Subject: New bench spectrophotometer for small samples

We supply molecular biology labs that measure nucleic acids and proteins all day, often with almost no sample to spare. We need a stand-alone microvolume UV-Vis spectrophotometer that also takes cuvettes. Plan on 3,000 a year. It's a mid-priced product: tooling is fine where it pays, luxury isn't.

It must measure a pipetted drop of 1 to 2 µL from 200 to 800 nm, resolving 2 nm. Optical path has to run from 0.05 to 1 mm, set by the instrument in steps of 5 µm or finer, so strong samples need no dilution. Opening the sample point should take under 3 N, and it must stay open while both hands are busy. Users wipe hard: a 25 N press on the sample surface must do no harm.

Cuvettes are the standard 12.5 x 12.5 x 45 mm, beam 8.5 mm above the base, stirred and held at 37 °C.

The touch screen must move at least 100 mm to either side for left- and right-handed users, with less than 5 N, and tilt through 25° or more. A 3 N tap anywhere on it must neither shift its tilt nor tip the instrument.

Bench space is 230 mm wide with the screen centred, 350 mm deep including cables, and 400 mm high under a shelf. One person carries it, so 4 kg at most. It runs from our 12 V, 2.5 A supply with a 5.5 x 2.1 mm plug. We need USB for a memory stick at the front, and USB, network and a service port behind.

Rooms are at 15 to 35 °C. Housings get 70% ethanol, sample surfaces dilute bleach, and drips happen.

We assemble and calibrate in house. Around us are the usual instrument-trade suppliers: sheet metal, machining, castings, forgings, plastics and rubber, profiles, springs, printing, electronics, optics and finishing.

The designer's answer:

**What the brief turns into**

- The drop needs a path that a machine sets to microns, yet hands wipe it at 25 N.
- The screen is a sail on a light body: 3 N at its top edge acts over 300 mm above the bench.
- The supply gives 30 W for lamp, heater, motor, display and computer together.

**1. Hold the drop between two fibre ends**

A drop stands as a column between two polished stainless tips, and the gap is the light path. Fixed-depth cells lose: each path needs its own cell, and the user would have to change it.

Each tip has a 2 mm land. A 2 µL drop at 1 mm gap has a mean diameter of √(4 × 2/π) = 1.6 mm, so it stays on the land. The source fibre has a 0.1 mm core and the receiver 0.2 mm, which leaves 0.05 mm for misalignment.

**2. Move the lower tip with a screw**

A 200-step motor turns a nut of 0.5 mm lead: 0.5/200 = 2.5 µm a step. A cam lifting 1 mm in half a turn of that motor would give 10 µm, twice the limit.

The lower tip sits in a hollow M6 x 0.5 screw with the fibre inside. A pin in a slotted bracket stops it turning, and a spring of about 5 to 6 N holds the thread on one flank. The pin's 0.2 mm play, 21 mm out, costs 0.5 × 0.2/(2π × 21) = 0.8 µm on reversal.

**3. Let the upper tip lift**

The upper tip hangs on an aluminium arm, 92 mm from a pivot in two ball bearings. Weight and a magnet rest its stop on a steel anvil. A clamped arm would crush the tips if the motor overran; this one lifts. That also finds zero: the lower tip rises until a Hall sensor sees the arm move. The travel runs from a 1.8 mm gap to 0.3 mm past contact.

The arm opens 95°, past upright, and two pairs of magnets hold it there.

**4. Put the cuvette under the arm, on its own heat**

The heated aluminium block hangs below the head plate on a 3 mm acetal frame. At 0.03 W/K, the frame passes 0.7 W from 37 °C to a 15 °C room, against an 8 W heater. The cuvette stands 8 mm above the plate and the arm's underside is at 12 mm, so the arm closes over it.

**5. One spectrometer, one flash lamp**

A common 30 W deuterium lamp would take the whole supply, so the source is a 2 W xenon flash module with two outlets. A fibre switch sends either sample to one spectrometer; a second bench would double the optics.

The lamp has no shutter and the raised arm points its fibre at the user. So a comparator on the control board passes the lamp's trigger only while the Hall sensor sees the arm down. The controller's program can't overrule it, and an unplugged sensor blocks the lamp too. This circuit isn't in the model yet.

A 600 line/mm grating and a 68 mm focal length spread about 1,667/68 = 24.5 nm per mm. The 25 µm slit alone gives 0.6 nm, leaving the rest of the 2 nm for aberrations.

**6. A screen that travels further than the body allows**

The screen stands behind the sample area. Beside it, it would exceed 230 mm; in front, users would pipette over it.

One rail isn't enough. Even 218 mm of rail in a 230 mm body, with a 50 mm block, gives (218 − 50)/2 = 84 mm. So the block runs on a deck rail, and a second rail under the screen's carriage runs on the block: 64.3 + 49.8 = 114 mm each way. PTFE liners on both rails are closed by set screws to no play and a light drag.

Two 0.25 N m torque hinges hold the tilt. The top edge is 109 mm from their axis, so they slip at 0.5/0.109 = 4.6 N, or about 4.3 N tilted fully back, where the screen's 0.3 kg sits some 9 mm behind the axis and helps the push.

**7. Put weight where it stops tipping**

The hardest push is a wipe: 25 N back on the raised upper tip, 239 mm up, is 6.0 N m. On the four feet under the shell alone, about 1.6 N m would tip the instrument. So two more stand 135 mm further back on a stainless strap, which makes it 1.6 + 37 × 0.135 = 6.6 N m. With the whole weight on its end, the 68 x 2 mm strap carries 37 × 110 = 4,100 N mm, or some 90 MPa. It gives about 2 mm, so the body rocks a little before it stands firm.

A 10 mm steel plate of 0.84 kg lies under the spectrometer, its centre about 224 mm ahead of the rear feet. It gives 8.2 × 0.224 = 1.8 N m of those 6.6; without it the wipe would win. That is worth its share of the 4 kg.

**8. Keep drips out of the works**

The sample area has a clear polycarbonate shelf bonded to the white fascia. Foam seals the head plate to the shelf, and an elastomer diaphragm seals the lower tip.

**How each family is made at 3,000 a year**

- Shell, deck, fascia, screen housings, carriage and arm cover: injection-moulded PC-ABS, mostly 2 to 2.5 mm walls, drafted, with cored bosses. The shell draws along the deck's normal, so its slots are bevelled to shut off without slides.
- Shelf: moulded polycarbonate from a polished tool.
- Rails, slider, mirror mount: sawn aluminium extrusions. Both rails share one T section.
- Spectrometer bench: die-cast A380, with all optical seats milled in one set-up. Milling it from solid would turn most of an 82 x 104 x 26 mm block into chips.
- Head plate, arm, cuvette block: milled 6061. Bearing seats are reamed in line. The head plate then gets a black epoxy powder coat, as dilute bleach would stain the bare metal. Its underside, bores and the seats under the bearing flanges are masked, and the anvil is pressed in level with the coat. The raised arm's edge rests on the coat 11.3 mm behind the pivot, where a wipe presses it with 25 × 92/11.3 = 204 N; whether the coat chips there is to be tested.
- Tips, tip holder, mount, pivot rod: turned 303 stainless, with fits cut in few chuckings. Pivot nuts, arm stop, flag collar: turned 6061.
- Slide liners: sawn PTFE profile. Springs: one coiled, one formed from strip. Control board: FR4, etched and assembled.
- Chassis, port plate, guide bracket, rear strap: laser-cut and bent, holes clear of the bends.
- Base plate, thermal break and bench lid: laser-cut flat. Gasket: die-cut. Diaphragm and socket cap: moulded elastomer.
- Bought: motor, lamp, optics, fibre switch, hinges, display, computer, bearings, sensors, sockets, fasteners.

**Order of assembly**

1. Bond and polish the fibres in the tips.
2. Build the head: anvil, bush, sensors, magnets and diaphragm, then bearings and arm. Centre the upper tip, within its screws' play, over a gauge pin in the guide bush.
3. Bond the shelf to the fascia; screw the head on over its gasket. Add motor, lower tip, spring, guide and cuvette holder from below.
4. Align and close the spectrometer. Mount it with base plate, lamp, board and ports on the chassis.
5. Screw the chassis into the shell and the rear strap under it, add the deck, then the fascia with everything hanging from it.
6. Set the slide's liners, build the screen on its carriage, and fix the deck rail last.
7. Calibrate wavelength and zero gap. Check that raising the arm stops the lamp.

**Check against the brief**

| Target | Verdict |
|---|---|
| 1 to 2 µL drop | To be tested; 1 µL may need a shorter gap |
| Path 0.05 to 1 mm | Met: 0 to 1.8 mm |
| Steps of 5 µm | Met: 2.5 µm, 3.3 µm on reversal |
| 200 to 800 nm, 2 nm | To be tested; 1.5 nm estimated |
| Opens under 3 N, stays open | To be tested; 2.6 N estimated |
| 25 N press | Lower tip to be tested: 8.3 MPa at its seat, and 31 N with the spring on a 40 N drive, but the fascia's give is unproven. Raised upper tip to be tested for tipping: 25 N pushed back 239 mm up is 6.0 N m, and it takes about 6.6 N m, a thin margin on an estimated centre of mass; the fascia's give is to be tested there too |
| Cuvette and beam height | Met: 12.8 mm pocket for the 12.5 mm cuvette, beam 8.5 mm above its base |
| 37 °C, stirred | To be tested |
| Screen 100 mm aside, 25° tilt | Met: 114 mm, 33° |
| Slides under 5 N | To be tested; about 4 N, set by the liners |
| 3 N tap | Tilt met, about 4.3 N at worst; tipping to be tested, about 20 N estimated |
| 230 x 350 x 400 mm | Met: 200 wide, about 327 deep to the end of the rear strap, which reaches past the cable loop and the screen tilted back, under 327 high at any tilt; plugs and leads have about 125 mm from the ports to the strap's end |
| 4 kg | To be weighed: 3.8 kg calculated, partly from assumed weights of bought parts |
| 12 V, 2.5 A | Met with a 2.5 W memory stick: 22 + 2.5 W, 2.0 A; three USB-A ports fully loaded would take it to about 2.5 A before converter losses, so the control board must cap their current |
| Ports and supply plug | Met: USB-A in front; two USB-A, RJ45, a USB-B service port and a 5.5 x 2.1 mm jack behind |
| 15 to 35 °C rooms | To be tested; at 35 °C the cuvette has 2 K to spare and no cooling, so how far motor, lamp and board warm it must be worked out first |
| Ethanol, bleach, drips | Ethanol, bleach on the tips, the diaphragm and the head plate's coat, and drips at the other seals to be tested; drips missed at the cuvette well, which is open to them |
| Mid-range price | Not costed |

One point stays open: the heated block still warms the lower tip by an estimated 2 to 3 K. What that does to the drop's evaporation and reading must be worked out before release.

The cuvette well must change too. It isn't sealed and must be made to hold drips until swabbed, which may cost some heat. Its spring slot opens 2 mm above its floor, and the lens bores and the frame's joints can leak too. Still to be worked out is how a spring can press the cuvette in a closed well that a swab reaches all over; the model has the open one.

design.py (build123d, millimetres) builds the pieces and their assembly, and ends with product, the parts list, where each made piece names the folder of its shop programs. Its other words: bodies: what moves as one, the first standing still; joins: how the copies of a body hold; joints: a tree, each at 0 in the pose drawn; holds_by: the pair that keeps a setting, or hand, or load; loose: taken away before the rest moves; stops: copies that meet at the end of a range; couples: gears, screws, belts and cables; springs: their two ends; cables: drawn only; order: each copy with the way it comes from, and how far; show: about six seconds of the product at work; bends: pressed aside as the other moves; in_place: wound, tied or threaded where it sits; yearly: how many are made in a year; spec: the ratings, loads, sizes and flows of such a product. Part 1 of 3:

FILE: design.py
"""Microvolume UV-Vis spectrophotometer with cuvette holder. The ports face -y, the user stands at +y."""
from functools import cache
from math import atan2, cos, degrees, radians, sin, tan

from build123d import *


CUT = Mode.SUBTRACT
WALL, DRAFT, SHUT_OFF = 2.5, 1.2, 4  # SHUT_OFF: the draft where a mould's halves shut on each other
COVE = WALL / 2  # the radius in the mouldings' inside corners
CLEAR_M3, CLEAR_M4, WASHER_T = 3.4, 4.5, 0.5
INSERT_D = 5  # the hole for an M4 heat-set insert, whose knurl stands beyond it
BOSS_D, BOSS_TOP, PILOT, SMALL_PILOT, PIN_DRAFT = 6.2, 5.8, 2.4, 1.8, 0.6  # for tapping screws 2.9 and 2.2

# Deck and fascia: x across, y down the slope, z out of the face
SLOPE, DECK_TOP = 45, 194.5
DECK_W, DECK_L, DECK_T, DECK_R, RIM_TOP = 200, 258, 13, 15, -1
VESTIGE_W, VESTIGE_ROOM, VESTIGE_FLOOR = 18, 0.8, -4  # a pocket in the deck's rim, under the screen, for what is left of the fascia's gate
DECK = Pos(0, 0, DECK_TOP) * Rot(-SLOPE, 0, 0)
SHELL_SCREWS = [(x, y) for x in (-70, 70) for y in (44, 238)]
FASCIA_SCREWS = [(-93.5, 133), (93.5, 133), (-90, 238), (90, 238)]
POD_R, POD_Y, POD_Z, POD_FLARE, POD_BLEND = 74, 103, 128, 8, 6
SHELF_R, SHELF_Y, SHELF_T, SHELF_EDGE, NICHE_R = 92.5, 108, 4, 0.8, 93
FRONT_USB = Pos(-20, POD_Y + POD_R - 2.8, 40) * Rot(-90, 0, 0)
USB_W, USB_H, USB_L, USB_R = 14.5, 7, 14, 2.1  # USB-A socket in its moulded body

# Shell
FLOOR, SHELL_HALF, SHELL_REAR, SHELL_R, SIDE_LEAN, REAR_LEAN, TOE = 3, 79.5, 10.3, 12, 2.2, 0.9, 247
SPINE_FOOT, SPINE_LEAN, SPINE_HALF, SPINE_ROOT = -8.5, 2, 35, 61
SPINE_SHOULDER, SPINE_TOP, SPINE_RUNOUT, SHOULDER_BLEND = 128, 140, 153, 4
SPINE = Pos(0, SPINE_FOOT, FLOOR) * Rot(90 - SPINE_LEAN, 0, 0)
PORT_SLOT, CABLE_UP, CABLE_HOLE = (-26.5, -9, 7, 111.5), 125, 12
FEET = [(side * x, y) for x, y in ((69, 17), (69, 146), (27, -118)) for side in (-1, 1)]  # the last two stand under the rear strap
STRAP_W, STRAP_Y, STRAP_T, STRAP_SCREWS = 68, (-126, 40), 2, [(x, y) for x in (-20, 20) for y in (12, 34)]
VENTS = [(-56, 32 + 10 * k) for k in range(10)]

# Screen slide and tilt
RAIL_W, RAIL_H, RAIL_HEAD, RAIL_STEM, STOP_W = 17, 11, 3, 10, 5.5
DECK_RAIL_Y, DECK_RAIL_HALF, DECK_RAIL_SCREW = 14, 89, 77.5
TILT_Y, TILT_Z, SEAT_Z = -27, 2, -24
CARRIAGE_RAIL_HALF, CARRIAGE_RAIL_SCREW, CHEEK_X, BAR_TOP = 74.5, 45.5, 65, -13
SLIDER_L, SLIDER_X, SLIDER_BACK, JAW_HALF, LIP, PLAY = 50, -15, -42, 12, 3.5, 0.3
JAWS = [(DECK_RAIL_Y, -DECK_T), (TILT_Y, SEAT_Z)]  # each rail's middle and seat
LINER_L, LINER_T, GIB_T, SIDE_PLAY, DIMPLE, SHORT_SET_L = 49.6, 1, 2, 0.1, 0.5, 4
GIB_SCREWS = [(x, 7.5) for x in (-22, 0, 22)]
GIB_TOP = RAIL_HEAD - RAIL_H + GIB_T
LEAN, TILT, HINGE_HEX = 3, (-8, 25), 8
HINGE_X, HINGE_L, HINGE_SCREWS = 42, 18, (46, 54)
SCREEN_W, SCREEN_H, SCREEN_T, SCREEN_R, AXIS_DOWN, AXIS_OUT = 200, 124, 14, 10, 47, 9
TILT_AXIS = Pos((DECK * Pos(0, TILT_Y, TILT_Z)).position) * Rot(90 + LEAN, 0, 0)
SHAFT_TURN = sum(TILT) / 2
SCREEN = TILT_AXIS * Pos(0, AXIS_DOWN, -AXIS_OUT)
BULGE_BASE, BULGE_PEAK, BULGE_STEP, BULGE_H = (136, 63, -2), (91, 17, -5), 13, 20
EDGE_SCREWS = [(x, y) for x in (-95, 95) for y in (-39.5, 39.5)]
MODULE_SCREWS = [(x, y) for x in (-47, 47) for y in (-14, 6)]
BARREL_R, BARREL_HALF, BARREL_BOSS = 9.5, 63.5, 6
VIEW_W, VIEW_H = 152, 95

# Measuring head: origin on the plate's top under the pivot
PLATE_T, KEEL_T, PLATE_W, KEEL_W, PLATE_REAR = 5, 10, 44, 37, -10
PLATE_EDGE, EDGE_FROM = 0.8, 13  # the rim's bevel, which ends before the ears
GASKET_T, GASKET_IN, GASKET_OUT = 1.5, KEEL_W + 0.4, PLATE_W - 0.4
LED_T, LED_L, LED_X, LED_NOTCH = 1.4, 30, 16.9, 6
HEAD = Pos(0, 65, POD_Z + KEEL_T)
ARM_L, PIVOT_Z, OPEN = 92, 9, 95
ARM = HEAD * Pos(0, 0, PIVOT_Z) * Rot(OPEN, 0, 0)
EAR_X, EAR_L, ROUND, ROD_D, BEARING_D = 14, 18, 8, 5, 10.99
ARM_W, ARM_UNDER, ARM_TOP, HUB_W, VISOR_R = 18, 3, 12, 27, 18
COVER_W, COVER_MID, COVER_A, COVER_B, COVER_SCREWS = 20, 48, 55, 36, [(0, 26), (0, 79)]
TAB_W, TAB_Y = 42, 79
STOP_Y, HUMP_Y, HUMP_L, HUMP_TOP, HUMP_H, HALL_Y, CAMERA_Z, FIBRE_Y = 55, 67, 12, 12, 8, 65.5, 4, -13
ANVIL_D, ANVIL_HOLE, SLEEVE_D, SLEEVE_HOLE, HALL_HOLE, JACKET_D = 6, 5.97, 3, 2.9, 6.2, 1.2
HEEL_D, HEEL_T, HEEL_X, HEEL_Z, HEEL_Y, HEEL_SINK, HEEL_SKIN = 8, 5, 8.4, 7, -6.3, 0.2, 0.8  # the magnets that hold the arm open
HEAD_SCREWS = [(-10, -16), (10, -16), (-13, 54), (13, 54)]
TIP_D, TIP_L, TIP_SEAT, TIP_Z, GAP = 3.175, 12, 3.2, 3, 1  # SMA 905 ferrule
MOUNT_T, MOUNT_SCREWS, MOUNT_TAP, MOUNT_HOLE = 5.5, (-5.5, 5.5), 3.7, 6
DIAPHRAGM_D, DIAPHRAGM_T = 28, 0.8

# Gap drive
MOTOR_W, MOTOR_L, MOTOR_SCREWS, SPACER_L = 28, 32, [(-11.5, -11.5), (11.5, 11.5)], 6  # NEMA 11 face
LEAD_D, LEAD, GUIDE_D, HOLDER_L, THREAD_FROM, THREAD_TO, STROKE = 6, 0.5, 5, 59.5, 16.5, 40.5, (-0.8, 1.3)
BRACKET_T, BRACKET_REACH, FLAG_DROP, FLAG_D, FLAG_PLAY, GATE_SCREWS = 2, 22, 11, 4, 0.2, (-9, 9)
GATE_TAPS = [(y, FLAG_DROP + 2) for y in GATE_SCREWS]
COLLAR_D, COLLAR_T, BUSH_D, BUSH_L = 16, 7, 7, 5
SPRING_WIRE, SPRING_D, SPRING_COILS, SPRING_FREE = 0.6, 8.5, 5, 25
SPRING_L = SPACER_L + FLAG_DROP - COLLAR_T / 2
MOTOR = HEAD * Pos(0, ARM_L, -KEEL_T)
HOLDER = HEAD * Pos(0, ARM_L, TIP_Z - TIP_L / 2 - HOLDER_L)
BRACKET = MOTOR * Pos(0, -BRACKET_REACH, -MOTOR_L - SPACER_L) * Rot(0, 0, 90) * Rot(180, 0, 0)
FLAG = MOTOR * Pos(0, 0, -MOTOR_L - SPACER_L - FLAG_DROP)

# Cuvette holder for 12.5 x 12.5 x 45 cuvettes
CUVETTE, CUVETTE_H, POCKET, POCKET_Y, POCKET_DEPTH, BEAM = 12.5, 45, 12.8, 31, 24, 8.5
BLOCK_W, BLOCK_REAR, BLOCK_FRONT, BLOCK_H, LENS_D, LENS_X, LENS_SEAT, APERTURE = 32, -9.4, 14, 27, 6, 11.5, 8, 3
BLOCK_SCREWS, HEATER_AT, THERMISTOR_AT = [(-12, 9), (12, 9)], (0, 10.2), (6, 10.8)
RELIEF_D, RELIEF_AT, LEAF_T, LEAF_W, LEAF_SCREW_Z, LEAF_SLOT = 4, 5.4, 0.3, 4.4, -4, (5, 15, -14.5)
LEAF_FLAT, LEAF_RAMP, LEAF_TAIL, LEAF_ANGLE, LEAF_R, LEAF_HOLE = 7.5, 7.8, 2.5, 25, 1.5, 3
BREAK_T, BREAK_HOLE, BREAK_RIM = 3, 15, 3
BLOCK = HEAD * Pos(0, POCKET_Y, -KEEL_T - BREAK_T)
POD_WINDOWS = [(40, 34, POCKET_Y - 0.5), (31, 45, ARM_L - 7.8)]  # width, length, middle
POD_HOLES = [(HEAD_SCREWS, CLEAR_M3), ([(0, FIBRE_Y)], 6)]

# Chassis, ports and spectrometer
CHASSIS_T, CHASSIS_X, CHASSIS_WALL, PORT_T, PORT_W, PORT_Z, PORT_FLANGE = 3, -35, (4, 84, 115), 1, 32, (6, 116), 22
CHASSIS = Pos(CHASSIS_X, 0, FLOOR + WALL)
PORTS = Pos(CHASSIS_X - PORT_T, -PORT_T, 0) * Rot(-90, 0, 0)
PORT_SCREWS, LAMP_SCREWS = [(14, 18), (14, 100)], [(36, 22), (64, 22)]  # y, z
LAMP_PORTS, LAMP_END, LAMP_Z = (-21, -15), 81, 33
BOARD_L, BOARD_H, BOARD_T, STANDOFF = 82, 78, 1.6, 8
BOARD_Y, BOARD_Z, BOARD_HOLES = 0.5, 43, [(9, 5), (77, 5), (77, 73), (26, 73)]
BOARD = Location(Plane((CHASSIS_X + STANDOFF, BOARD_Y, BOARD_Z), x_dir=(0, 1, 0), z_dir=(1, 0, 0)))
SOCKET_X = CHASSIS_X + STANDOFF + BOARD_T
SOCKETS = {"usb": (105, 14.5, 15.6, 17), "service": (88, 12, 11, 16), "network": (70, 17.5, 13.4, 21)}  # USB-A, USB-B, RJ45: z, width, height, depth
SOCKET_LEGS = [("usb", 8.5, 13.1, 2.3), ("usb", 14.1, 13.1, 2.3), ("service", 8.5, 12, 2.3), ("network", 9.1, 11.4, 3.25), ("network", 12.1, 15.5, 1.6)]  # from the edge, apart, d
JACK_AT, ROCKER_AT, ROCKER_HOLE = (-20, 36.5), (-20, 20), (9.2, 17.2)
BASE_T, BASE_Y, BASE_LEG, BASE_CORNER = 10, (17, 86, 148), 13, 12
BASE = CHASSIS * Pos(-CHASSIS_X, 0, CHASSIS_T)
FLOOR_SCREWS, BENCH_HEAD_HOLE = [(-5.5, 45), (67.5, 45), (-20, 129), (50, 129)], 8

# Spectrometer
BENCH_W, BENCH_L, BENCH_H, BENCH_WALL, LID_T, AXIS_H, BENCH_TAP = 82, 104, 26, 3, 2, 14, 8
BENCH_SCREWS = [(x, y) for x in (-36.5, 36.5) for y in (-47.5, 47.5)]
BENCH = BASE * Pos(31, 70, BASE_T)
SLIT, COLLIMATOR, GRATING, FOCUSER, SENSOR = (-23.7, 51.2), (-23.7, -18), (-11, 22), (12, -29), (10, 37.6)  # slit and sensor at the slanted mirrors' tangential foci
GRATING_TURN, SENSOR_TURN = 9.6, 3.2  # 520 nm falls on the sensor's middle, and the sensor lies in the focal plane: 1.5 nm or better
MIRROR_T, GRATING_T, SENSOR_T, SENSOR_H = 4.5, 6, 5, 18
SEAT_H, POST_H, SEAT_STOCK = 4, 18, 0.5
BAFFLES = [(3.4, 21, (-16.5, 40)), (9, 3.4, (35, -13))]  # between slit and sensor; the trap for the zero order
SLIT_D, SLIT_FACE, SLIT_PAD, SLIT_SCREWS, SMA_D = 8, 53, 12, [(0, -7), (0, 7)], 6.35  # SMA 905, 1/4-36
ROCK_W, ROCK_L, ROCK_T, ROCK_RIDGE, ROCK_SCREWS, TILT_SCREW = 20, 16, 2.5, 0.5, [(-6, -10.5), (6, -10.5)], (0, -13)  # the focusing mirror's mount
SWITCH_SCREWS, SWITCH_PORTS, LID_HOLE = [(-11, -10), (11, -10)], (-8, 0, 8), (10, 40)
BENCH_FEET = [(BENCH.position.X + x, BENCH.position.Y + y) for x, y in BENCH_SCREWS]
FLOOR_HOLES = [(FLOOR_SCREWS, CLEAR_M3), (BENCH_FEET, BENCH_HEAD_HOLE), (STRAP_SCREWS, CLEAR_M3)]


# Features shared by many pieces; each works on the part that is being built
def pad(w, h, z0, z1, at=(0, 0), r=0, draft=0, on=Location(), mode=Mode.ADD):
    """A rectangle with round corners, extruded from z0 to z1 and narrowing by the draft."""
    faces = []
    for z, less in ((z0, 0), (z1, abs(z1 - z0) * tan(radians(draft)))):
        with BuildSketch(Plane(on * Pos(*at, z))) as outline:
            RectangleRounded(w - 2 * less, h - 2 * less, r - less) if r else Rectangle(w - 2 * less, h - 2 * less)
        faces.append(outline.sketch.face())
    return loft(faces, ruled=True, mode=mode) if draft else extrude(faces[0], z1 - z0, mode=mode)


def pins(spots, d, z0, z1, draft=0, on=Location(), mode=Mode.ADD):
    """A round boss or hole at each spot, d across at z0."""
    length, base = abs(z1 - z0), (Align.CENTER, Align.CENTER, Align.MIN)
    with Locations(*[on * Pos(*spot, z0) * Rot(0 if z1 > z0 else 180, 0, 0) for spot in spots]):
        if draft:
            return Cone(d / 2, d / 2 - length * tan(radians(draft)), length, align=base, mode=mode)
        return Cylinder(d / 2, length, align=base, mode=mode)


def holes(spots, d, z0, z1, draft=0, on=Location()):
    return pins(spots, d, z0, z1, draft, on, CUT)


def prism(plane, points, start, end, r=0, mode=Mode.ADD):
    """A polygon on the plane, extruded along its normal."""
    with BuildSketch(plane.offset(start)) as outline:
        Polygon(*points, align=None)
        if r:
            fillet(outline.vertices(), r)
    return extrude(outline.sketch.face(), end - start, dir=plane.z_dir, mode=mode)


def turned(points):
    """A piece revolved about z from (radius, z) corners."""
    with BuildPart() as piece:
        with BuildSketch(Plane.XZ):
            Polygon(*points, align=None)
        revolve(axis=Axis.Z)
    return piece.part


def hexagon(af, z0, z1, on=Location(), draft=0, mode=Mode.ADD):
    with BuildSketch(Plane(on * Pos(0, 0, z0))) as outline:
        RegularPolygon(af / 2, 6, major_radius=False)
    return extrude(outline.sketch.face(), z1 - z0, taper=draft, mode=mode)


def window(w, h, lean, on):
    """Cuts through a wall, under z = 0, that stands at the slope's angle to the mould's pull; the edge on the side lean is bevelled so that it draws."""
    faces, inside = [], -WALL - 1.2
    for z in (inside, 1.2):
        flare = (z - inside) * tan(radians(SLOPE + 2))
        with BuildSketch(Plane(on * Pos(0, lean * flare / 2, z))) as outline:
            Rectangle(w + flare / 20, h + flare)
        faces.append(outline.sketch.face())
    return loft(faces, ruled=True, mode=CUT)


def top(piece):
    return piece.faces().sort_by(Axis.Z)[-1]


def bottom(piece):
    return piece.faces().sort_by(Axis.Z)[0]


def edges_at(piece, z):
    """The edges that lie level at this height."""
    return piece.edges().filter_by(Plane.XY).filter_by_position(Axis.Z, z - 0.01, z + 0.01)


O = [(0, 0)]
ALONG_X, ALONG_Y = Location(Plane.YZ), Rot(-90, 0, 0)  # sketches in (y, z) and (x, -z)
FROM_REAR = Location(Plane.XZ)  # sketches in (x, z), toward -y
WORLD = DECK.inverse()


# Housing
@cache
def spine(inside=False):
    rear = lambda z: SHELL_REAR - (z - FLOOR) * tan(radians(REAR_LEAN))
    face = lambda z: SPINE_FOOT + (z - FLOOR) * tan(radians(SPINE_LEAN))
    with BuildPart() as piece:
        for z, wider in ((FLOOR - 1, 0), (SPINE_RUNOUT + 7, 1.8)):
            root, half, y = SPINE_ROOT + wider, SPINE_HALF + wider, rear(z) + (rear(z) - face(z)) / 3
            with BuildSketch(Plane.XY.offset(z)) as section:
                Polygon((-half, face(z)), (half, face(z)), (root + (root - half) / 3, y), (-root - (root - half) / 3, y), align=None)
                fillet(section.vertices().group_by(Axis.Y)[0], 5)
        loft(ruled=True)
        runout, brow = Vector(SPINE_ROOT + 1.5, rear(SPINE_RUNOUT), SPINE_RUNOUT), Vector(SPINE_HALF - 1, face(SPINE_TOP), SPINE_TOP)
        shoulder = Vector(SPINE_HALF + 1.5, face(SPINE_SHOULDER), SPINE_SHOULDER)
        corner = (brow - runout).cross(shoulder - runout)
        split(bisect_by=Plane(brow, z_dir=Vector(1, 0, 0).cross(runout - brow)), keep=Keep.BOTTOM)
        for side in (-1, 1):
            split(bisect_by=Plane((side * brow.X, brow.Y, brow.Z), z_dir=(side * corner.X, corner.Y, corner.Z)), keep=Keep.BOTTOM)
        creases = piece.edges().filter_by(lambda e: e.length > 20 and e.center().Z > SPINE_TOP and abs(e.center().X) > SPINE_HALF)
        fillet(creases.sort_by(Axis.Z)[:2], SHOULDER_BLEND)
        if inside:
            fillet(edges_at(piece, SPINE_TOP), COVE)
    return piece.part


def shell_form(inset):
    with BuildPart() as piece:
        for z in (FLOOR - 1, DECK_TOP):
            with BuildSketch(Plane.XY.offset(z)), Locations((0, SHELL_REAR - (z - FLOOR) * tan(radians(REAR_LEAN)) + inset)):
                RectangleRounded(2 * (SHELL_HALF + (z - FLOOR) * tan(radians(SIDE_LEAN)) - inset), DECK_L, SHELL_R - inset, align=(Align.CENTER, Align.MIN))
        loft(ruled=True)
        add(spine(inset == WALL).moved(Pos(0, 1.1 * inset, -0.3 * inset)))
        split(bisect_by=Plane.XY.offset(FLOOR + inset))
        split(bisect_by=Plane(DECK * Pos(0, TOE - inset, -DECK_T) * Rot(90 - DRAFT, 0, 0)))
        floor, toe, brow = (max(piece.faces(), key=lambda f: f.normal_at().dot(Vector(0, y, z))) for y, z in ((0, -1), (1, -1), (-1, 1)))
        if inset == WALL:
            fillet(floor.edges() + toe.edges(), COVE)
        elif not inset:
            fillet(brow.edges().sort_by(Axis.Z)[-1], COVE)
    return piece.part.moved(WORLD)


@cache
def shell_moulding():
    x0, x1, y0, y1 = PORT_SLOT
    with BuildPart() as piece:
        add(shell_form(0))
        add(shell_form(WALL), mode=CUT)
        with BuildPart(mode=Mode.PRIVATE) as bosses:
            pins(SHELL_SCREWS, BOSS_TOP, -DECK_T, -DECK_T - 24, -0.7)
            add(shell_form(WALL / 2), mode=Mode.INTERSECT)
        add(bosses.part)
        split(bisect_by=Plane.XY.offset(-DECK_T), keep=Keep.BOTTOM)
        split(bisect_by=Plane(Pos(0, 25.2, -DECK_T) * Rot(-90 + DRAFT, 0, 0)))  # a land on the rear rim
        holes(SHELL_SCREWS, PILOT, -DECK_T, -DECK_T - 15, PIN_DRAFT)
        window(x1 - x0, y1 - y0, -1, WORLD * SPINE * Pos((x0 + x1) / 2, (y0 + y1) / 2))
        for spot in VENTS:
            window(26, 1, 1, WORLD * Pos(*spot, FLOOR) * Rot(180, 0, 0))
    return piece.part


@cache
def make_shell():
    with BuildPart() as piece:
        add(shell_moulding())
        holes([(0, CABLE_UP)], CABLE_HOLE, 1, -2 * WALL, on=WORLD * SPINE)
        for spots, d in FLOOR_HOLES:
            holes(spots, d, FLOOR, FLOOR + WALL, on=WORLD)
    return piece.part


@cache
def make_deck():
    middle, inner = (0, DECK_L / 2), WALL - DECK_T
    with BuildPart() as piece:
        pad(DECK_W, DECK_L, RIM_TOP, -DECK_T, middle, DECK_R, DRAFT)
        fillet(bottom(piece).edges(), 2)
        pad(DECK_W - 2 * WALL, DECK_L - 2 * WALL, RIM_TOP, inner, middle, DECK_R - WALL, DRAFT, mode=CUT)
        fillet(edges_at(piece, inner), COVE)
        pad(VESTIGE_W, 2 * VESTIGE_ROOM, RIM_TOP, VESTIGE_FLOOR, (0, WALL), 0.5, DRAFT, mode=CUT)
        for side in (-1, 1):  # the ends of the rail's channel
            end = (side * (DECK_RAIL_HALF + 0.3 + STOP_W / 2), DECK_RAIL_Y)
            pad(STOP_W, RAIL_W + 0.6, -DECK_T, -DECK_T - RAIL_H, end, draft=0.7)
            pad(2.2, RAIL_W - 3.4, inner + COVE, -DECK_T - RAIL_H + 2, end, draft=0.7, mode=CUT)
        opening = [(38, 28), (60, 50), (80.5, 82), (80, 110), (75, 231)]
        prism(Plane.XY, opening + [(-x, y) for x, y in opening[::-1]], -DECK_T, inner, 8, CUT)
        holes(SHELL_SCREWS + FASCIA_SCREWS, CLEAR_M3, inner, -DECK_T)
        holes([(side * DECK_RAIL_SCREW, DECK_RAIL_Y) for side in (-1, 1)], CLEAR_M4, inner, -DECK_T)
    return piece.part


def fascia_form(inset):
    """The slope with the pod standing out of it and the niche sunk into it."""
    r, flare = POD_R - inset, radians(POD_FLARE)
    x, y = r * cos(flare), POD_Y + r * sin(flare)
    with BuildPart() as piece:
        with BuildSketch(Plane.XY.offset(5)):
            with BuildLine():
                ThreePointArc((x, y), (0, POD_Y + r), (-x, y))
                Polyline((-x, y), (-x - y * tan(flare), 0), (x + y * tan(flare), 0), (x, y))
            make_face()
        extrude(amount=DECK_TOP + 20)
        pad(DECK_W + 20, DECK_L + 80, -inset, -150, (0, DECK_L / 2), on=DECK)
        foot = max(piece.faces().filter_by(Plane(DECK)), key=lambda f: (WORLD * Pos(f.center())).position.Z)
        fillet(foot.inner_wires()[0].edges(), POD_BLEND + inset)
        edge = DECK_TOP - POD_Z + inset * (1 - 1 / cos(radians(SLOPE)))
        prism(Plane.YZ, [(edge, POD_Z - inset), (DECK_L, POD_Z - inset), (DECK_L, POD_Z - inset + 200), (edge - 200, POD_Z - inset + 200)], -DECK_W, DECK_W, mode=CUT)
        with BuildPart(mode=CUT) as niche:
            pins([(0, SHELF_Y)], 2 * (NICHE_R + inset), POD_Z - inset, DECK_TOP + 20)
            if not inset:
                fillet(bottom(niche).edges(), COVE)
        if inset == WALL:  # round the pod's ceiling, and behind the niche's arch
            ceiling = edges_at(piece, POD_Z - inset).filter_by(lambda e: e.center().Y > edge + 1)
            fillet(ceiling + piece.edges().filter_by(GeomType.ELLIPSE).sort_by(SortBy.LENGTH)[-1:], COVE)
    return piece.part.moved(WORLD)


@cache
def fascia_moulding():
    inner, rail_screws = WALL - DECK_T, [(side * DECK_RAIL_SCREW, DECK_RAIL_Y) for side in (-1, 1)]
    w, length, r = DECK_W - 2 * WALL - 0.6, DECK_L - 2 * WALL - 0.6, DECK_R - WALL - 0.3
    with BuildPart() as piece:
        add(fascia_form(0))
        add(fascia_form(WALL), mode=CUT)
        pad(w, length, -100, 100, (0, DECK_L / 2), r, mode=Mode.INTERSECT)
        face = piece.faces().filter_by(Plane.XY).sort_by(Axis.Z)[-1]
        fillet(face.outer_wire().edges(), 1.2)
        pins(FASCIA_SCREWS, BOSS_D, -WALL, inner, DRAFT)
        chamfer(edges_at(piece, inner), 0.4)  # clear of the deck's cove
        holes(FASCIA_SCREWS, PILOT, inner, -WALL + 0.5, PIN_DRAFT)
        pins(rail_screws, INSERT_D + 4.4, -WALL, inner, DRAFT)
        holes(rail_screws, INSERT_D, inner, -WALL + 0.3, PIN_DRAFT)
        with BuildPart(mode=Mode.PRIVATE) as cradle:  # two ribs that the front socket is bonded between
            x, y, z = (WORLD * FRONT_USB * Pos(0, 0, -8)).position
            for side in (-1, 1):
                pad(2.4, 20, z + 22, z - 12, (x + side * (USB_H / 2 + 0.2), y), draft=PIN_DRAFT)
            add(fascia_form(WALL / 2), mode=Mode.INTERSECT)
        add(cradle.part)
        for across, along, y in POD_WINDOWS:
            window(across, along, 1, WORLD * HEAD * Pos(0, y, -KEEL_T))
    return piece.part


@cache
def make_fascia():
    with BuildPart() as piece:
        add(fascia_moulding())
        for spots, d in POD_HOLES:
            holes(spots, d, -KEEL_T, -KEEL_T - WALL, on=WORLD * HEAD)
        pad(USB_H + 0.1, USB_W + 0.1, 3, -USB_L, r=USB_R, on=WORLD * FRONT_USB, mode=CUT)  # the socket's window, and grooves in the ribs at whose ends it stops
    return piece.part


def keel_outline(w):
    with BuildSketch(mode=Mode.PRIVATE) as outline, Locations((0, (ARM_L + PLATE_REAR) / 2)):
        SlotCenterToCenter(ARM_L - PLATE_REAR, w, rotation=90)
    return outline.sketch


def make_shelf():
    with BuildPart() as piece:
        pins(O, 2 * SHELF_R, SHELF_EDGE, SHELF_T, DRAFT)
        pins(O, 2 * SHELF_R, SHELF_EDGE, 0, 45)  # clear of the niche's cove
        fillet(top(piece).edges(), SHELF_EDGE)
        with BuildSketch(Plane(Pos(0, HEAD.position.Y - SHELF_Y, 0))):
            add(keel_outline(KEEL_W + 0.6))
        extrude(amount=SHELF_T, taper=DRAFT, mode=CUT)
    return piece.part


def make_head_gasket():
    with BuildPart() as piece:  # closed-cell foam, squeezed by a third between the head plate and the shelf
        with BuildSketch():
            add(keel_outline(GASKET_OUT))
            add(keel_outline(GASKET_IN), mode=CUT)
        extrude(amount=GASKET_T)
    return piece.part


# Screen slide
RAIL_SECTION = [(side * y, z) for side in (1, -1) for y, z in [(RAIL_STEM / 2, 0), (RAIL_STEM / 2, RAIL_HEAD - RAIL_H), (RAIL_W / 2, RAIL_HEAD - RAIL_H), (RAIL_W / 2, -RAIL_H)][::side]]


def rail(half, screw):
    with BuildPart() as piece:
        prism(Plane.YZ, RAIL_SECTION, -half, half, 0.4)
        with Locations(*[Pos(side * screw, 0, -RAIL_H) * Rot(180, 0, 0) for side in (-1, 1)]):
            CounterSinkHole(CLEAR_M4 / 2, 4.5, counter_sink_angle=90)
    return piece.part


def make_deck_rail():
    return rail(DECK_RAIL_HALF, DECK_RAIL_SCREW)


def make_carriage_rail():
    return rail(CARRIAGE_RAIL_HALF, CARRIAGE_RAIL_SCREW)


LINER_PLACES = [Pos(0, y, seat) * side for y, seat in JAWS for side in (Location(), Rot(0, 0, 180))]
JAW_STEM, JAW_HEAD, JAW_FLOOR, LIP_TOP = RAIL_STEM / 2 + PLAY, RAIL_W / 2 + SIDE_PLAY + LINER_T, -RAIL_H - LINER_T, GIB_TOP + PLAY + LIP


@cache
def slider_profile():
    def jaw(y, seat):  # a T-slot round one rail's head and its liners
        half = [(JAW_STEM, LIP_TOP), (JAW_STEM, LIP_TOP - LIP), (JAW_HEAD, LIP_TOP - LIP), (JAW_HEAD, JAW_FLOOR)]
        return [(y + a, seat + z) for a, z in half] + [(y - a, seat + z) for a, z in half[::-1]]

    lower, upper = (jaw(*place) for place in JAWS)
    low, high, front, step = DECK_RAIL_Y + JAW_HALF, TILT_Y - JAW_HALF, lower[0][1], upper[0][1]
    outline = [(high, step), (high, SLIDER_BACK + 2), (high + 7, SLIDER_BACK), (low - 7, SLIDER_BACK), (low, SLIDER_BACK + 6), (low, front - 1.5), (low - 1.5, front), *lower,
               (DECK_RAIL_Y - JAW_HALF, front), (DECK_RAIL_Y - JAW_HALF, step), *upper]
    with BuildPart() as piece:
        prism(Plane.YZ, outline, -SLIDER_L / 2, SLIDER_L / 2, 0.4)
        hollow = [(TILT_Y + JAW_HALF + 0.5, SLIDER_BACK + 3.5), (low - 8, SLIDER_BACK + 3.5), (low - 3.5, SLIDER_BACK + 7.5), (low - 3.5, step - 3), (TILT_Y + JAW_HALF + 0.5, step - 3)]
        prism(Plane.YZ, hollow, -SLIDER_L / 2, SLIDER_L / 2, 1.5, CUT)
    return piece.part


def make_slider():
    with BuildPart() as piece:
        add(slider_profile())
        for place in LINER_PLACES:
            holes(GIB_SCREWS, 3, LIP_TOP, LIP_TOP - LIP, on=place)
    return piece.part


@cache
def liner_profile():
    edge, under = JAW_HEAD - LINER_T, RAIL_HEAD - RAIL_H
    with BuildPart() as piece:
        prism(Plane.YZ, [(JAW_STEM, JAW_FLOOR), (JAW_HEAD, JAW_FLOOR), (JAW_HEAD, GIB_TOP), (JAW_STEM, GIB_TOP), (JAW_STEM, under), (edge, under), (edge, -RAIL_H), (JAW_STEM, -RAIL_H)], -LINER_L / 2, LINER_L / 2)
        fillet(piece.edges().filter_by(Axis.X).group_by(Axis.Y)[-1], 0.5)
    return piece.part


def make_slide_liner():
    """A PTFE channel round one edge of a rail's head. Its thick leg is the gib: three set screws close it on the head, and keep the liner in place by its dimples.."""
    with BuildPart() as piece:
        add(liner_profile())
        holes(GIB_SCREWS, 3, GIB_TOP, GIB_TOP - DIMPLE)
    return piece.part


def carriage_sockets(reach):
    """For each cheek, the hinge's hexagon and the coring beneath it."""
    end, sides = CARRIAGE_RAIL_HALF + 0.3 + STOP_W, []
    for side in (-1, 1):
        with BuildPart() as piece:
            shaft = WORLD * TILT_AXIS * Rot(SHAFT_TURN, 0, 0) * ALONG_X
            hexagon(HINGE_HEX + 0.15, side * (CHEEK_X - 1), side * (end + reach), shaft, -PIN_DRAFT)
            pad(12, 16, side * end, side * (CHEEK_X + WALL), (TILT_Y, SEAT_Z + WALL + 8), 2, DRAFT, ALONG_X)
            pad(12, 16, side * end, side * (end + reach), (TILT_Y, SEAT_Z + WALL + 8), 2, on=ALONG_X)
        sides.append(piece.part)
    return sides


@cache
def make_carriage():
    end, wide, screws = CARRIAGE_RAIL_HALF + 0.3 + STOP_W, RAIL_W + 0.6, [(side * CARRIAGE_RAIL_SCREW, TILT_Y) for side in (-1, 1)]
    with BuildPart() as piece:
        pad(2 * end, wide, SEAT_Z, TILT_Z + AXIS_OUT - 0.7, (0, TILT_Y), draft=0.8)
        fillet(top(piece).edges().filter_by(Axis.X), AXIS_OUT - 0.8)
        pad(2 * CHEEK_X, 2 * wide, TILT_Z + AXIS_OUT, BAR_TOP, (0, TILT_Y), draft=0.8, mode=CUT)
        fillet(edges_at(piece, BAR_TOP).sort_by(SortBy.LENGTH)[:2], COVE)
        pad(2 * (CHEEK_X - WALL), wide - 2 * WALL, BAR_TOP, SEAT_Z + WALL, (0, TILT_Y), 2, DRAFT, mode=CUT)
        fillet(edges_at(piece, SEAT_Z + WALL), COVE)
        pins(screws, INSERT_D + 4.4, SEAT_Z + WALL, BAR_TOP - 4, DRAFT)
        holes(screws, INSERT_D, SEAT_Z, BAR_TOP - 4, PIN_DRAFT)
        for side in (-1, 1):
            x = side * (end - STOP_W / 2)
            pad(STOP_W, wide, SEAT_Z, SEAT_Z - RAIL_H, (x, TILT_Y), draft=0.8)
            for y in (-3.9, 3.9):
                pad(2.4, 6, SEAT_Z - RAIL_H, SEAT_Z - 1, (x, TILT_Y + y), draft=0.7, mode=CUT)
            pad(9.5, 3, TILT_Z + AXIS_OUT, TILT_Z - 1, (side * (CHEEK_X + 6), TILT_Y - wide / 2 - 0.3), draft=0.8, mode=CUT)
        add(carriage_sockets(1), mode=CUT)
    return piece.part


# Screen: x across, y up, z out of its back
def bulge(inset):
    less = 0.45 * inset
    with BuildPart() as piece:
        for (w, h, y), z, r in ((BULGE_BASE, 0, 4), (BULGE_PEAK, BULGE_H, 1.5)):
            with BuildSketch(Plane.XY.offset(z - inset)), Locations((0, y)):
                RectangleRounded(w - 2 * less, h - 2 * less, r)
        loft(ruled=True)
        for side in (-1, 1):
            step = [(17 - less, BULGE_STEP - inset), (70, BULGE_STEP - inset), (70, BULGE_H - inset), (10 - less, BULGE_H - inset)]
            prism(Plane.XZ, [(side * x, z) for x, z in step], -40, 40, mode=CUT)
        if inset:
            fillet(piece.edges().filter_by_position(Axis.Z, BULGE_STEP - inset - 0.01, BULGE_H), COVE)
    return piece.part


@cache
def make_screen_back():
    barrel_screw = [(0, -AXIS_DOWN)]
    with BuildPart() as piece:
        pad(SCREEN_W, SCREEN_H, -WALL, 0, r=SCREEN_R, draft=DRAFT)
        fillet(top(piece).edges(), 1.2)
        add(bulge(0))
        fillet(piece.faces().filter_by(Plane.XY).sort_by(Axis.Z)[1].inner_wires()[0].edges(), COVE)
        add(bulge(WALL), mode=CUT)
        for side in (-1, 1):
            pad(1.6, SCREEN_H - 10, 0, 0.8, (side * 89, 0), draft=10)
            pad(4, 2, 0, -WALL, (side * 84, 3.7 - SCREEN_H / 2), mode=CUT)
            holes([(side * x, -AXIS_DOWN) for x in HINGE_SCREWS], CLEAR_M3, 0, -WALL)
        pad(176, 2.2, 0, -1.2, (0, SCREEN_H / 2 - 4), mode=CUT)
        for x in (-66, -22, 22, 66):  # vents in the groove
            pad(40, 2.2, 0, -WALL, (x, SCREEN_H / 2 - 4), mode=CUT)
        holes(EDGE_SCREWS, 5, 0, -1)
        holes(EDGE_SCREWS, 2.5, 0, -WALL)
        holes([(0, BULGE_PEAK[2])], CABLE_HOLE, BULGE_H, BULGE_H - WALL)
        pins(MODULE_SCREWS, 4.8, BULGE_STEP - WALL, 0, 0.7)
        holes(MODULE_SCREWS, SMALL_PILOT, 0, BULGE_STEP - WALL, PIN_DRAFT)
        holes(MODULE_SCREWS[1::2], 7.5, BULGE_STEP, BULGE_STEP - 0.3)
        pins(barrel_screw, BOSS_D, 0, BARREL_BOSS, DRAFT)
        holes(barrel_screw, PILOT, BARREL_BOSS, -WALL, PIN_DRAFT)
    return piece.part


@cache
def make_bezel():
    with BuildPart() as piece:
        pad(SCREEN_W, SCREEN_H, -WALL, -SCREEN_T, r=SCREEN_R, draft=DRAFT)
        fillet(bottom(piece).edges(), 3)
        pad(SCREEN_W - 2 * WALL, SCREEN_H - 2 * WALL, -WALL, WALL - SCREEN_T, r=SCREEN_R - WALL, draft=DRAFT, mode=CUT)
        fillet(edges_at(piece, WALL - SCREEN_T), COVE)
        pad(176, SCREEN_H - 8, -SCREEN_T, 0.6 - SCREEN_T, r=1, mode=CUT)
        pad(VIEW_W, VIEW_H, -SCREEN_T, WALL - SCREEN_T, r=0.5, mode=CUT)
        pins(EDGE_SCREWS, 5.8, -WALL, WALL - SCREEN_T, -DRAFT)
        holes(EDGE_SCREWS, SMALL_PILOT, -WALL, WALL - SCREEN_T, PIN_DRAFT)
    return piece.part


def barrel_form(inset):
    r, half, lean = BARREL_R - inset, BARREL_HALF - inset, radians(DRAFT)
    x, z, foot = r * cos(lean), r * sin(lean), (r + AXIS_OUT * sin(lean)) / cos(lean)
    with BuildPart() as piece:
        with BuildSketch(Plane.YZ):
            with BuildLine():
                ThreePointArc((x, z), (0, r), (-x, z))
                Polyline((-x, z), (-foot, -AXIS_OUT), (foot, -AXIS_OUT), (x, z))
            make_face()
        extrude(amount=half, both=True)
        pad(2 * half, 4 * r, -AXIS_OUT, BARREL_R, draft=DRAFT, mode=Mode.INTERSECT)
    return piece.part


def barrel_notches():
    """The ways in for the hinge shafts, at both ends."""
    with BuildPart() as piece:
        for side in (-1, 1):
            pad(8, 12, -AXIS_OUT, 5.1, (side * (BARREL_HALF - 0.2), 0), draft=SHUT_OFF)
    return piece.part


@cache
def make_barrel():
    seat = BARREL_BOSS - AXIS_OUT
    with BuildPart() as piece:
        add(barrel_form(0))
        add(barrel_form(2), mode=CUT)
        with BuildPart(mode=Mode.PRIVATE) as well:
            pins(O, 14.5, BARREL_R, seat, 2)
            add(barrel_form(1), mode=Mode.INTERSECT)
        add(well.part)
        holes(O, 11, BARREL_R, seat + 2, 2)
        holes(O, CLEAR_M3, seat, seat + 2)
        for side in (-1, 1):
            pad(10.5, 10, BARREL_R, 3, (side * 54.5, 1.2), draft=DRAFT, mode=CUT)
        add(barrel_notches(), mode=CUT)
    return piece.part


# Measuring head
RELIEFS = [(x, y) for x in (-RELIEF_AT, RELIEF_AT) for y in (-RELIEF_AT, RELIEF_AT)]
PLATE_TAPS = [(3, HEAD_SCREWS + [(x, y + POCKET_Y) for x, y in BLOCK_SCREWS]), (2.5, [(x, y + ARM_L) for x, y in MOTOR_SCREWS])]
TAP_DEPTH, PILOT_D, RECESS, WINDOW, HALL_TOP = 6.5, 22.05, 2.2, POCKET + 0.4, 6.5
HEEL_SPOTS = [(side * HEEL_X, HEEL_Y) for side in (-1, 1)]


@cache
def make_head_plate():
    drop = [(0, ARM_L)]
    with BuildPart() as piece:
        extrude(keel_outline(PLATE_W), -PLATE_T)
        chamfer(top(piece).edges(), PLATE_EDGE)
        with BuildSketch():
            add(keel_outline(PLATE_W))
            split(bisect_by=Plane.XZ.offset(-EDGE_FROM))
        extrude(amount=-PLATE_T)
        holes([(side * PLATE_W / 2, EDGE_FROM) for side in (-1, 1)], 2 * PLATE_EDGE, 0, 0.1 - PLATE_EDGE, 45)
        extrude(keel_outline(KEEL_W), -KEEL_T)
        with BuildSketch(Plane.XY.offset(-KEEL_T)), Locations(*[(side * (LED_X + LED_NOTCH / 2), POCKET_Y) for side in (-1, 1)]):  # room for the light strips
            SlotCenterToCenter(LED_L, LED_NOTCH, rotation=90)
        extrude(amount=KEEL_T - PLATE_T, mode=CUT)
        for side in (-1, 1):
            pad(PLATE_W / 2 - EAR_X, EAR_L, 0, PIVOT_Z + EAR_L / 2, (side * (PLATE_W / 2 + EAR_X) / 2, 0))
        fillet(piece.edges().filter_by(Axis.X).group_by(Axis.Z)[-1], ROUND)
        holes([(0, PIVOT_Z)], BEARING_D, -PLATE_W, PLATE_W, on=ALONG_X)
        flank = HUMP_TOP / 2 + HUMP_H
        prism(Plane.XZ, [(-flank, 0), (flank, 0), (HUMP_TOP / 2, HUMP_H), (-HUMP_TOP / 2, HUMP_H)], -HUMP_Y - HUMP_L / 2, -HUMP_Y + HUMP_L / 2)
        holes([(0, HALL_Y)], HALL_HOLE, -KEEL_T, HALL_TOP)
        holes([(0, -CAMERA_Z)], 4, HALL_Y, HUMP_Y + HUMP_L / 2, on=ALONG_Y)
        holes(drop, DIAPHRAGM_D + 0.2, 0, -DIAPHRAGM_T)
        holes(drop, DIAPHRAGM_D - 6, 0, -RECESS)
        holes(drop, BUSH_D, 0, -KEEL_T)
        holes(drop, PILOT_D, -KEEL_T, RECESS - KEEL_T)  # the motor's pilot
        pad(WINDOW, WINDOW, 0, -KEEL_T, (0, POCKET_Y), mode=CUT)
        holes([(x, y + POCKET_Y) for x, y in RELIEFS], RELIEF_D, 0, -KEEL_T)
        pad(WINDOW + 1.6, WINDOW + 1.6, 0, -0.8, (0, POCKET_Y), 2.8, 45, mode=CUT)
        holes([(0, FIBRE_Y)], SLEEVE_HOLE, 0, -KEEL_T)
        holes(HEEL_SPOTS, HEEL_D + 0.1, -KEEL_T, -HEEL_SKIN)
        holes([(0, STOP_Y)], ANVIL_HOLE, 0, -KEEL_T)
        for d, spots in PLATE_TAPS:
            holes(spots, d, -KEEL_T, TAP_DEPTH - KEEL_T)
    return piece.part


@cache
def make_arm():
    flare = radians(28)
    x, y = VISOR_R * cos(flare), VISOR_R * sin(flare)
    side = [(x, ARM_L + y), (ARM_W / 2, ARM_L + ARM_W / 2 * tan(flare)), (ARM_W / 2, ROUND), (HUB_W / 2, ROUND), (HUB_W / 2, -ROUND)]
    with BuildPart() as piece:
        with BuildSketch(Plane.XY.offset(ARM_UNDER)) as plan:
            with BuildLine():
                Polyline(*side, *[(-a, b) for a, b in side[::-1]])
                ThreePointArc((-x, ARM_L + y), (0, ARM_L + VISOR_R), (x, ARM_L + y))
            make_face()
            fillet(plan.vertices().filter_by(lambda v: abs(abs(v.X) - ARM_W / 2) < 0.01), 3.2)
        extrude(amount=ARM_TOP - ARM_UNDER)
        with BuildSketch(Plane.XY.offset(ARM_UNDER)), Locations((0, ARM_L)):  # the visor
            Circle(VISOR_R)
            Circle(VISOR_R - 3, mode=CUT)
            Polygon((0, 0), (3 * x, 3 * y), (-3 * x, 3 * y), align=None, mode=Mode.INTERSECT)
        extrude(amount=-ARM_UNDER - ROUND)
        pad(HUB_W, 2 * ROUND, 0, ARM_UNDER)
        pins(O, 2 * ROUND, -HUB_W / 2, HUB_W / 2, on=ALONG_X)
        with BuildSketch(Plane.XY.offset(-ROUND)), Locations((0, -ROUND - 2)):  # the fibre's way out
            SlotOverall(12, 6.4, rotation=90)
        extrude(amount=ROUND + ARM_TOP, mode=CUT)
        holes(O, ROD_D, -HUB_W, HUB_W, on=ALONG_X)
        holes(O, 3, -ROUND, 0)  # the set screw
        holes([(0, STOP_Y)], 8, ARM_UNDER, ARM_TOP)
        holes([(side * HEEL_X, HEEL_Z) for side in (-1, 1)], HEEL_D + 0.1, ROUND, ROUND - HEEL_SINK - HEEL_T, on=FROM_REAR)
        holes([(0, ARM_L)], MOUNT_HOLE, ARM_UNDER, ARM_TOP)
        holes([(x, ARM_L) for x in MOUNT_SCREWS], 2.6, ARM_UNDER, ARM_TOP)  # with play, to centre the tip
        holes(COVER_SCREWS, CLEAR_M3, ARM_UNDER, ARM_TOP)
        holes(COVER_SCREWS, 6.2, ARM_UNDER, ARM_UNDER + 3)
    return piece.part


def cover_form(inset):
    with BuildPart() as piece:
        with BuildSketch(Plane.YZ), Locations((COVER_MID, -3)):
            Ellipse(COVER_A - inset, COVER_B - inset)
        extrude(amount=COVER_W, both=True)
        pad(COVER_W - 2 * inset, 3 * COVER_A, 0, COVER_B, (0, COVER_MID), draft=2, mode=Mode.INTERSECT)
        fillet(piece.edges().filter_by(lambda e: e.center().Z > 5 and abs(e.center().X) > 1), 5 - inset)
    return piece.part


@cache
def make_arm_cover():
    with BuildPart() as piece:
        add(cover_form(0))
        pad(TAB_W, 17, 0, 2.2, (0, TAB_Y), 7.5, DRAFT)  # the finger tabs
        add(cover_form(2), mode=CUT)
        with BuildPart(mode=Mode.PRIVATE) as bosses:
            pins(COVER_SCREWS, BOSS_TOP, 0, COVER_B, -0.8)
            add(cover_form(1), mode=Mode.INTERSECT)
        add(bosses.part)
        holes(COVER_SCREWS, PILOT, 0, 24, PIN_DRAFT)
        pad(4.4, 14, 0, 8, (0, COVER_MID - COVER_A), draft=2, mode=CUT)  # the fibre's way out
    return piece.part


ROD_L, ROD_THREAD, NUT_T, WAIST_D, WAIST_L = PLATE_W + 12, 5.5, 5, 4, 3.15
ROD = [(0, 0), (2.1, 0), (2.49, 0.4), (2.49, ROD_L - 0.4), (2.1, ROD_L), (0, ROD_L)]
NUT = [(2.5, 0), (3.4, 0), (3.4, 0.6), (5.5, 0.6), (5.5, NUT_T - 0.5), (5, NUT_T), (2.5, NUT_T)]
STOP_L = PIVOT_Z + ARM_UNDER
STOP = [(0, 0), (4.5, 0), (5, 0.5), (5, STOP_L), (3.4, STOP_L), (3.4, STOP_L + 2), (4, STOP_L + 2), (4, STOP_L + 8.4), (3.4, STOP_L + 9), (2.55, STOP_L + 9), (2.55, 1), (0, 1)]
TIP = [(0.6, 0), (TIP_D / 2, 0), (TIP_D / 2, TIP_L - 0.6), (1, TIP_L), (0.2, TIP_L), (0.2, TIP_L - 1.5), (0.6, TIP_L - 1.8)]
TIP_DEPTH = TIP_Z + GAP + TIP_L - (PIVOT_Z + ARM_UNDER - MOUNT_T)  # the upper tip bottoms in its mount
MOUNT = [(TIP_SEAT / 2, 0), (8, 0), (8.5, 0.5), (8.5, MOUNT_T), (2.6, MOUNT_T), (2.6, TIP_DEPTH + 1), (0.8, TIP_DEPTH + 1), (0.8, TIP_DEPTH), (TIP_SEAT / 2, TIP_DEPTH)]
LEAD_SCREW = [(1.25, 0), (2.2, 0), (2.485, 0.3), (2.485, THREAD_FROM), (LEAD_D / 2, THREAD_FROM + 0.5), (LEAD_D / 2, THREAD_TO - 0.5), (2.485, THREAD_TO), (2.485, HOLDER_L - 0.3), (2.2, HOLDER_L),
              (TIP_SEAT / 2, HOLDER_L), (TIP_SEAT / 2, HOLDER_L - TIP_L / 2), (1.25, HOLDER_L - TIP_L / 2)]
COLLAR = [(GUIDE_D / 2, 0), (COLLAR_D / 2, 0), (COLLAR_D / 2, COLLAR_T - 0.4), (COLLAR_D / 2 - 0.4, COLLAR_T), (GUIDE_D / 2, COLLAR_T)]


def make_pivot_rod():
    with BuildPart() as piece:  # M5 x 0.5 at both ends, and a waist in which the set screw centres the arm
        add(turned(ROD))
        add(ring(WAIST_D, 2 * ROD_D, (ROD_L - WAIST_L) / 2, (ROD_L + WAIST_L) / 2), mode=CUT)
    return piece.part


def make_pivot_nut():
    return turned(NUT)


def make_arm_stop():
    return turned(STOP)  # M8 x 1 and hollow for the magnet


def make_pedestal_tip():
    return turned(TIP)


def make_tip_mount():
    with BuildPart() as piece:
        add(turned(MOUNT))
        holes([(x, 0) for x in MOUNT_SCREWS], 2, MOUNT_T, MOUNT_T - MOUNT_TAP)
    return piece.part


def make_tip_holder():
    return turned(LEAD_SCREW)  # the motor's hollow lead screw, M6 x 0.5


def make_flag_collar():
    with BuildPart() as piece:
        add(turned(COLLAR))
        holes([(0, -COLLAR_T / 2)], FLAG_D, -COLLAR_D / 2, 0, on=ALONG_Y)
        holes([(0, COLLAR_T / 2)], 3, 0, COLLAR_D / 2, on=ALONG_X)
    return piece.part


def make_preload_spring():
    return ring(SPRING_D - 2 * SPRING_WIRE, SPRING_D, 0, SPRING_L)  # keeps the lead screw on one flank of its nut


def make_diaphragm():
    r, t = DIAPHRAGM_D / 2, DIAPHRAGM_T
    return turned([(1.45, 1.4), (2.6, 0.9), (5, 0), (r, 0), (r, t), (5.3, t), (3, 1.7), (2.2, 2.6), (1.45, 2.6)])

def angle(t, base, flange):
    """Sheet with one bend along y: the base lies on z = 0, the flange rises at x = 0. Outlines in (x, y) and (y, z)."""
    ends = [y for y, z in flange if z == 2 * t]
    with BuildPart() as piece:
        prism(Plane.XY, base, 0, t)
        prism(Plane.YZ, flange, 0, t)
        with BuildSketch(Plane.XZ.offset(-min(ends))):
            with Locations((2 * t, 2 * t)):
                Circle(2 * t)
                Circle(t, mode=CUT)
            Rectangle(2 * t, 2 * t, align=Align.MIN, mode=Mode.INTERSECT)
        extrude(amount=min(ends) - max(ends))
    return piece.part


def make_guide_bracket():
    t, half, front, depth = BRACKET_T, 15.5, BRACKET_REACH + 15.5, FLAG_DROP + 7
    with BuildPart() as piece:
        add(angle(t, [(2 * t, -half), (front - 2, -half), (front, 2 - half), (front, half - 2), (front - 2, half), (2 * t, half)], [(-half, 2 * t), (half, 2 * t), (half, depth), (-half, depth)]))
        holes([(BRACKET_REACH, 0)], 9, 0, t)
        holes([(BRACKET_REACH + y, x) for x, y in MOTOR_SCREWS], 2.8, 0, t)
        with BuildSketch(Plane.YZ), Locations((0, FLAG_DROP - sum(STROKE) / 2)):
            SlotCenterToCenter(STROKE[1] - STROKE[0] - FLAG_PLAY, FLAG_D + FLAG_PLAY, rotation=90)
        extrude(amount=t, mode=CUT)
        holes(GATE_TAPS, 2, 0, t, on=ALONG_X)
    return piece.part


@cache
def make_cuvette_block():
    beam, (slot_w, slot_l, slot_z) = BEAM - POCKET_DEPTH, LEAF_SLOT
    with BuildPart() as piece:
        pad(BLOCK_W, BLOCK_FRONT - BLOCK_REAR, 0, -BLOCK_H, (0, (BLOCK_FRONT + BLOCK_REAR) / 2), 2)
        pad(POCKET, POCKET, 0, -POCKET_DEPTH, mode=CUT)
        holes(RELIEFS, RELIEF_D, 0, -POCKET_DEPTH)
        holes([(0, beam)], APERTURE, -BLOCK_W, BLOCK_W, on=ALONG_X)
        for side in (-1, 1):
            holes([(0, beam)], LENS_D, side * BLOCK_W / 2, side * LENS_SEAT, on=ALONG_X)
            holes([(0, beam)], LENS_D, side * LENS_SEAT, side * (LENS_SEAT - 1), 59, ALONG_X)
        holes(BLOCK_SCREWS, CLEAR_M3, 0, -BLOCK_H)
        holes([HEATER_AT], 4.1, -BLOCK_H, 16 - BLOCK_H)
        holes([THERMISTOR_AT], 2.1, -BLOCK_H, 10 - BLOCK_H)
        holes([(x, beam) for x in (-LENS_X, LENS_X)], 3, -BLOCK_REAR, 0, on=FROM_REAR)
        holes([(0, LEAF_SCREW_Z)], 2.5, -BLOCK_REAR, 0, on=FROM_REAR)
        pad(slot_w, slot_l, -BLOCK_REAR, 0, (0, slot_z), 2.2, on=FROM_REAR, mode=CUT)
    return piece.part


def make_thermal_break():
    side = BREAK_HOLE + 2 * BREAK_RIM
    with BuildPart() as piece:  # a narrow frame, 0.03 W/K, between the heated block and the head plate
        with BuildSketch():
            RectangleRounded(side, side, 3)
            with Locations(*BLOCK_SCREWS):
                Circle(4.5)
                Circle(CLEAR_M3 / 2, mode=CUT)
            RectangleRounded(BREAK_HOLE, BREAK_HOLE, 2, mode=CUT)
        extrude(amount=BREAK_T)
    return piece.part


def make_cuvette_spring():
    """Lies along x from its screwed end."""
    slope, r = radians(LEAF_ANGLE), LEAF_R + LEAF_T / 2
    ramp, tail = LEAF_RAMP + r * (tan(slope / 2) + tan(slope)), LEAF_TAIL + r * tan(slope)
    knee = Vector(LEAF_FLAT + r * tan(slope / 2), LEAF_T / 2)
    nose = knee + Vector(cos(slope), sin(slope)) * ramp
    with BuildPart() as piece:
        with BuildSketch(Plane.XZ):
            with BuildLine():
                FilletPolyline((0, LEAF_T / 2), knee, nose, nose + Vector(cos(slope), -sin(slope)) * tail, radius=r)
            trace(line_width=LEAF_T)
        extrude(amount=LEAF_W / 2, both=True)
        holes([(LEAF_HOLE, 0)], 2.6, 0, LEAF_T)
    return piece.part


# Chassis and spectrometer
CHASSIS_TAPS = [(y, z - CHASSIS.position.Z) for y, z in PORT_SCREWS]
STANDOFFS = [(BOARD_Y + y, BOARD_Z + z - CHASSIS.position.Z) for y, z in BOARD_HOLES]


def make_chassis():
    t, (rear, front, high) = CHASSIS_T, CHASSIS_WALL
    floor = [(2 * t, rear), (68, rear), (87, 17), (106, 17), (109, 20), (109, 136), (7, 136), (7, front + 3), (2 * t, front)]
    with BuildPart() as piece:
        add(angle(t, floor, [(rear, 2 * t), (front, 2 * t), (front, high), (rear, high)]))
        holes([(x - CHASSIS_X, y) for x, y in BENCH_FEET + FLOOR_SCREWS], CLEAR_M3, 0, t)
        holes([(x - CHASSIS_X, y) for x, y in STRAP_SCREWS], 3, 0, t)
        holes(CHASSIS_TAPS, 3, 0, t, on=ALONG_X)
        holes(STANDOFFS, 4.2, 0, t, on=ALONG_X)
        holes([(y, z - CHASSIS.position.Z) for y, z in LAMP_SCREWS], CLEAR_M3, 0, t, on=ALONG_X)
    return piece.part
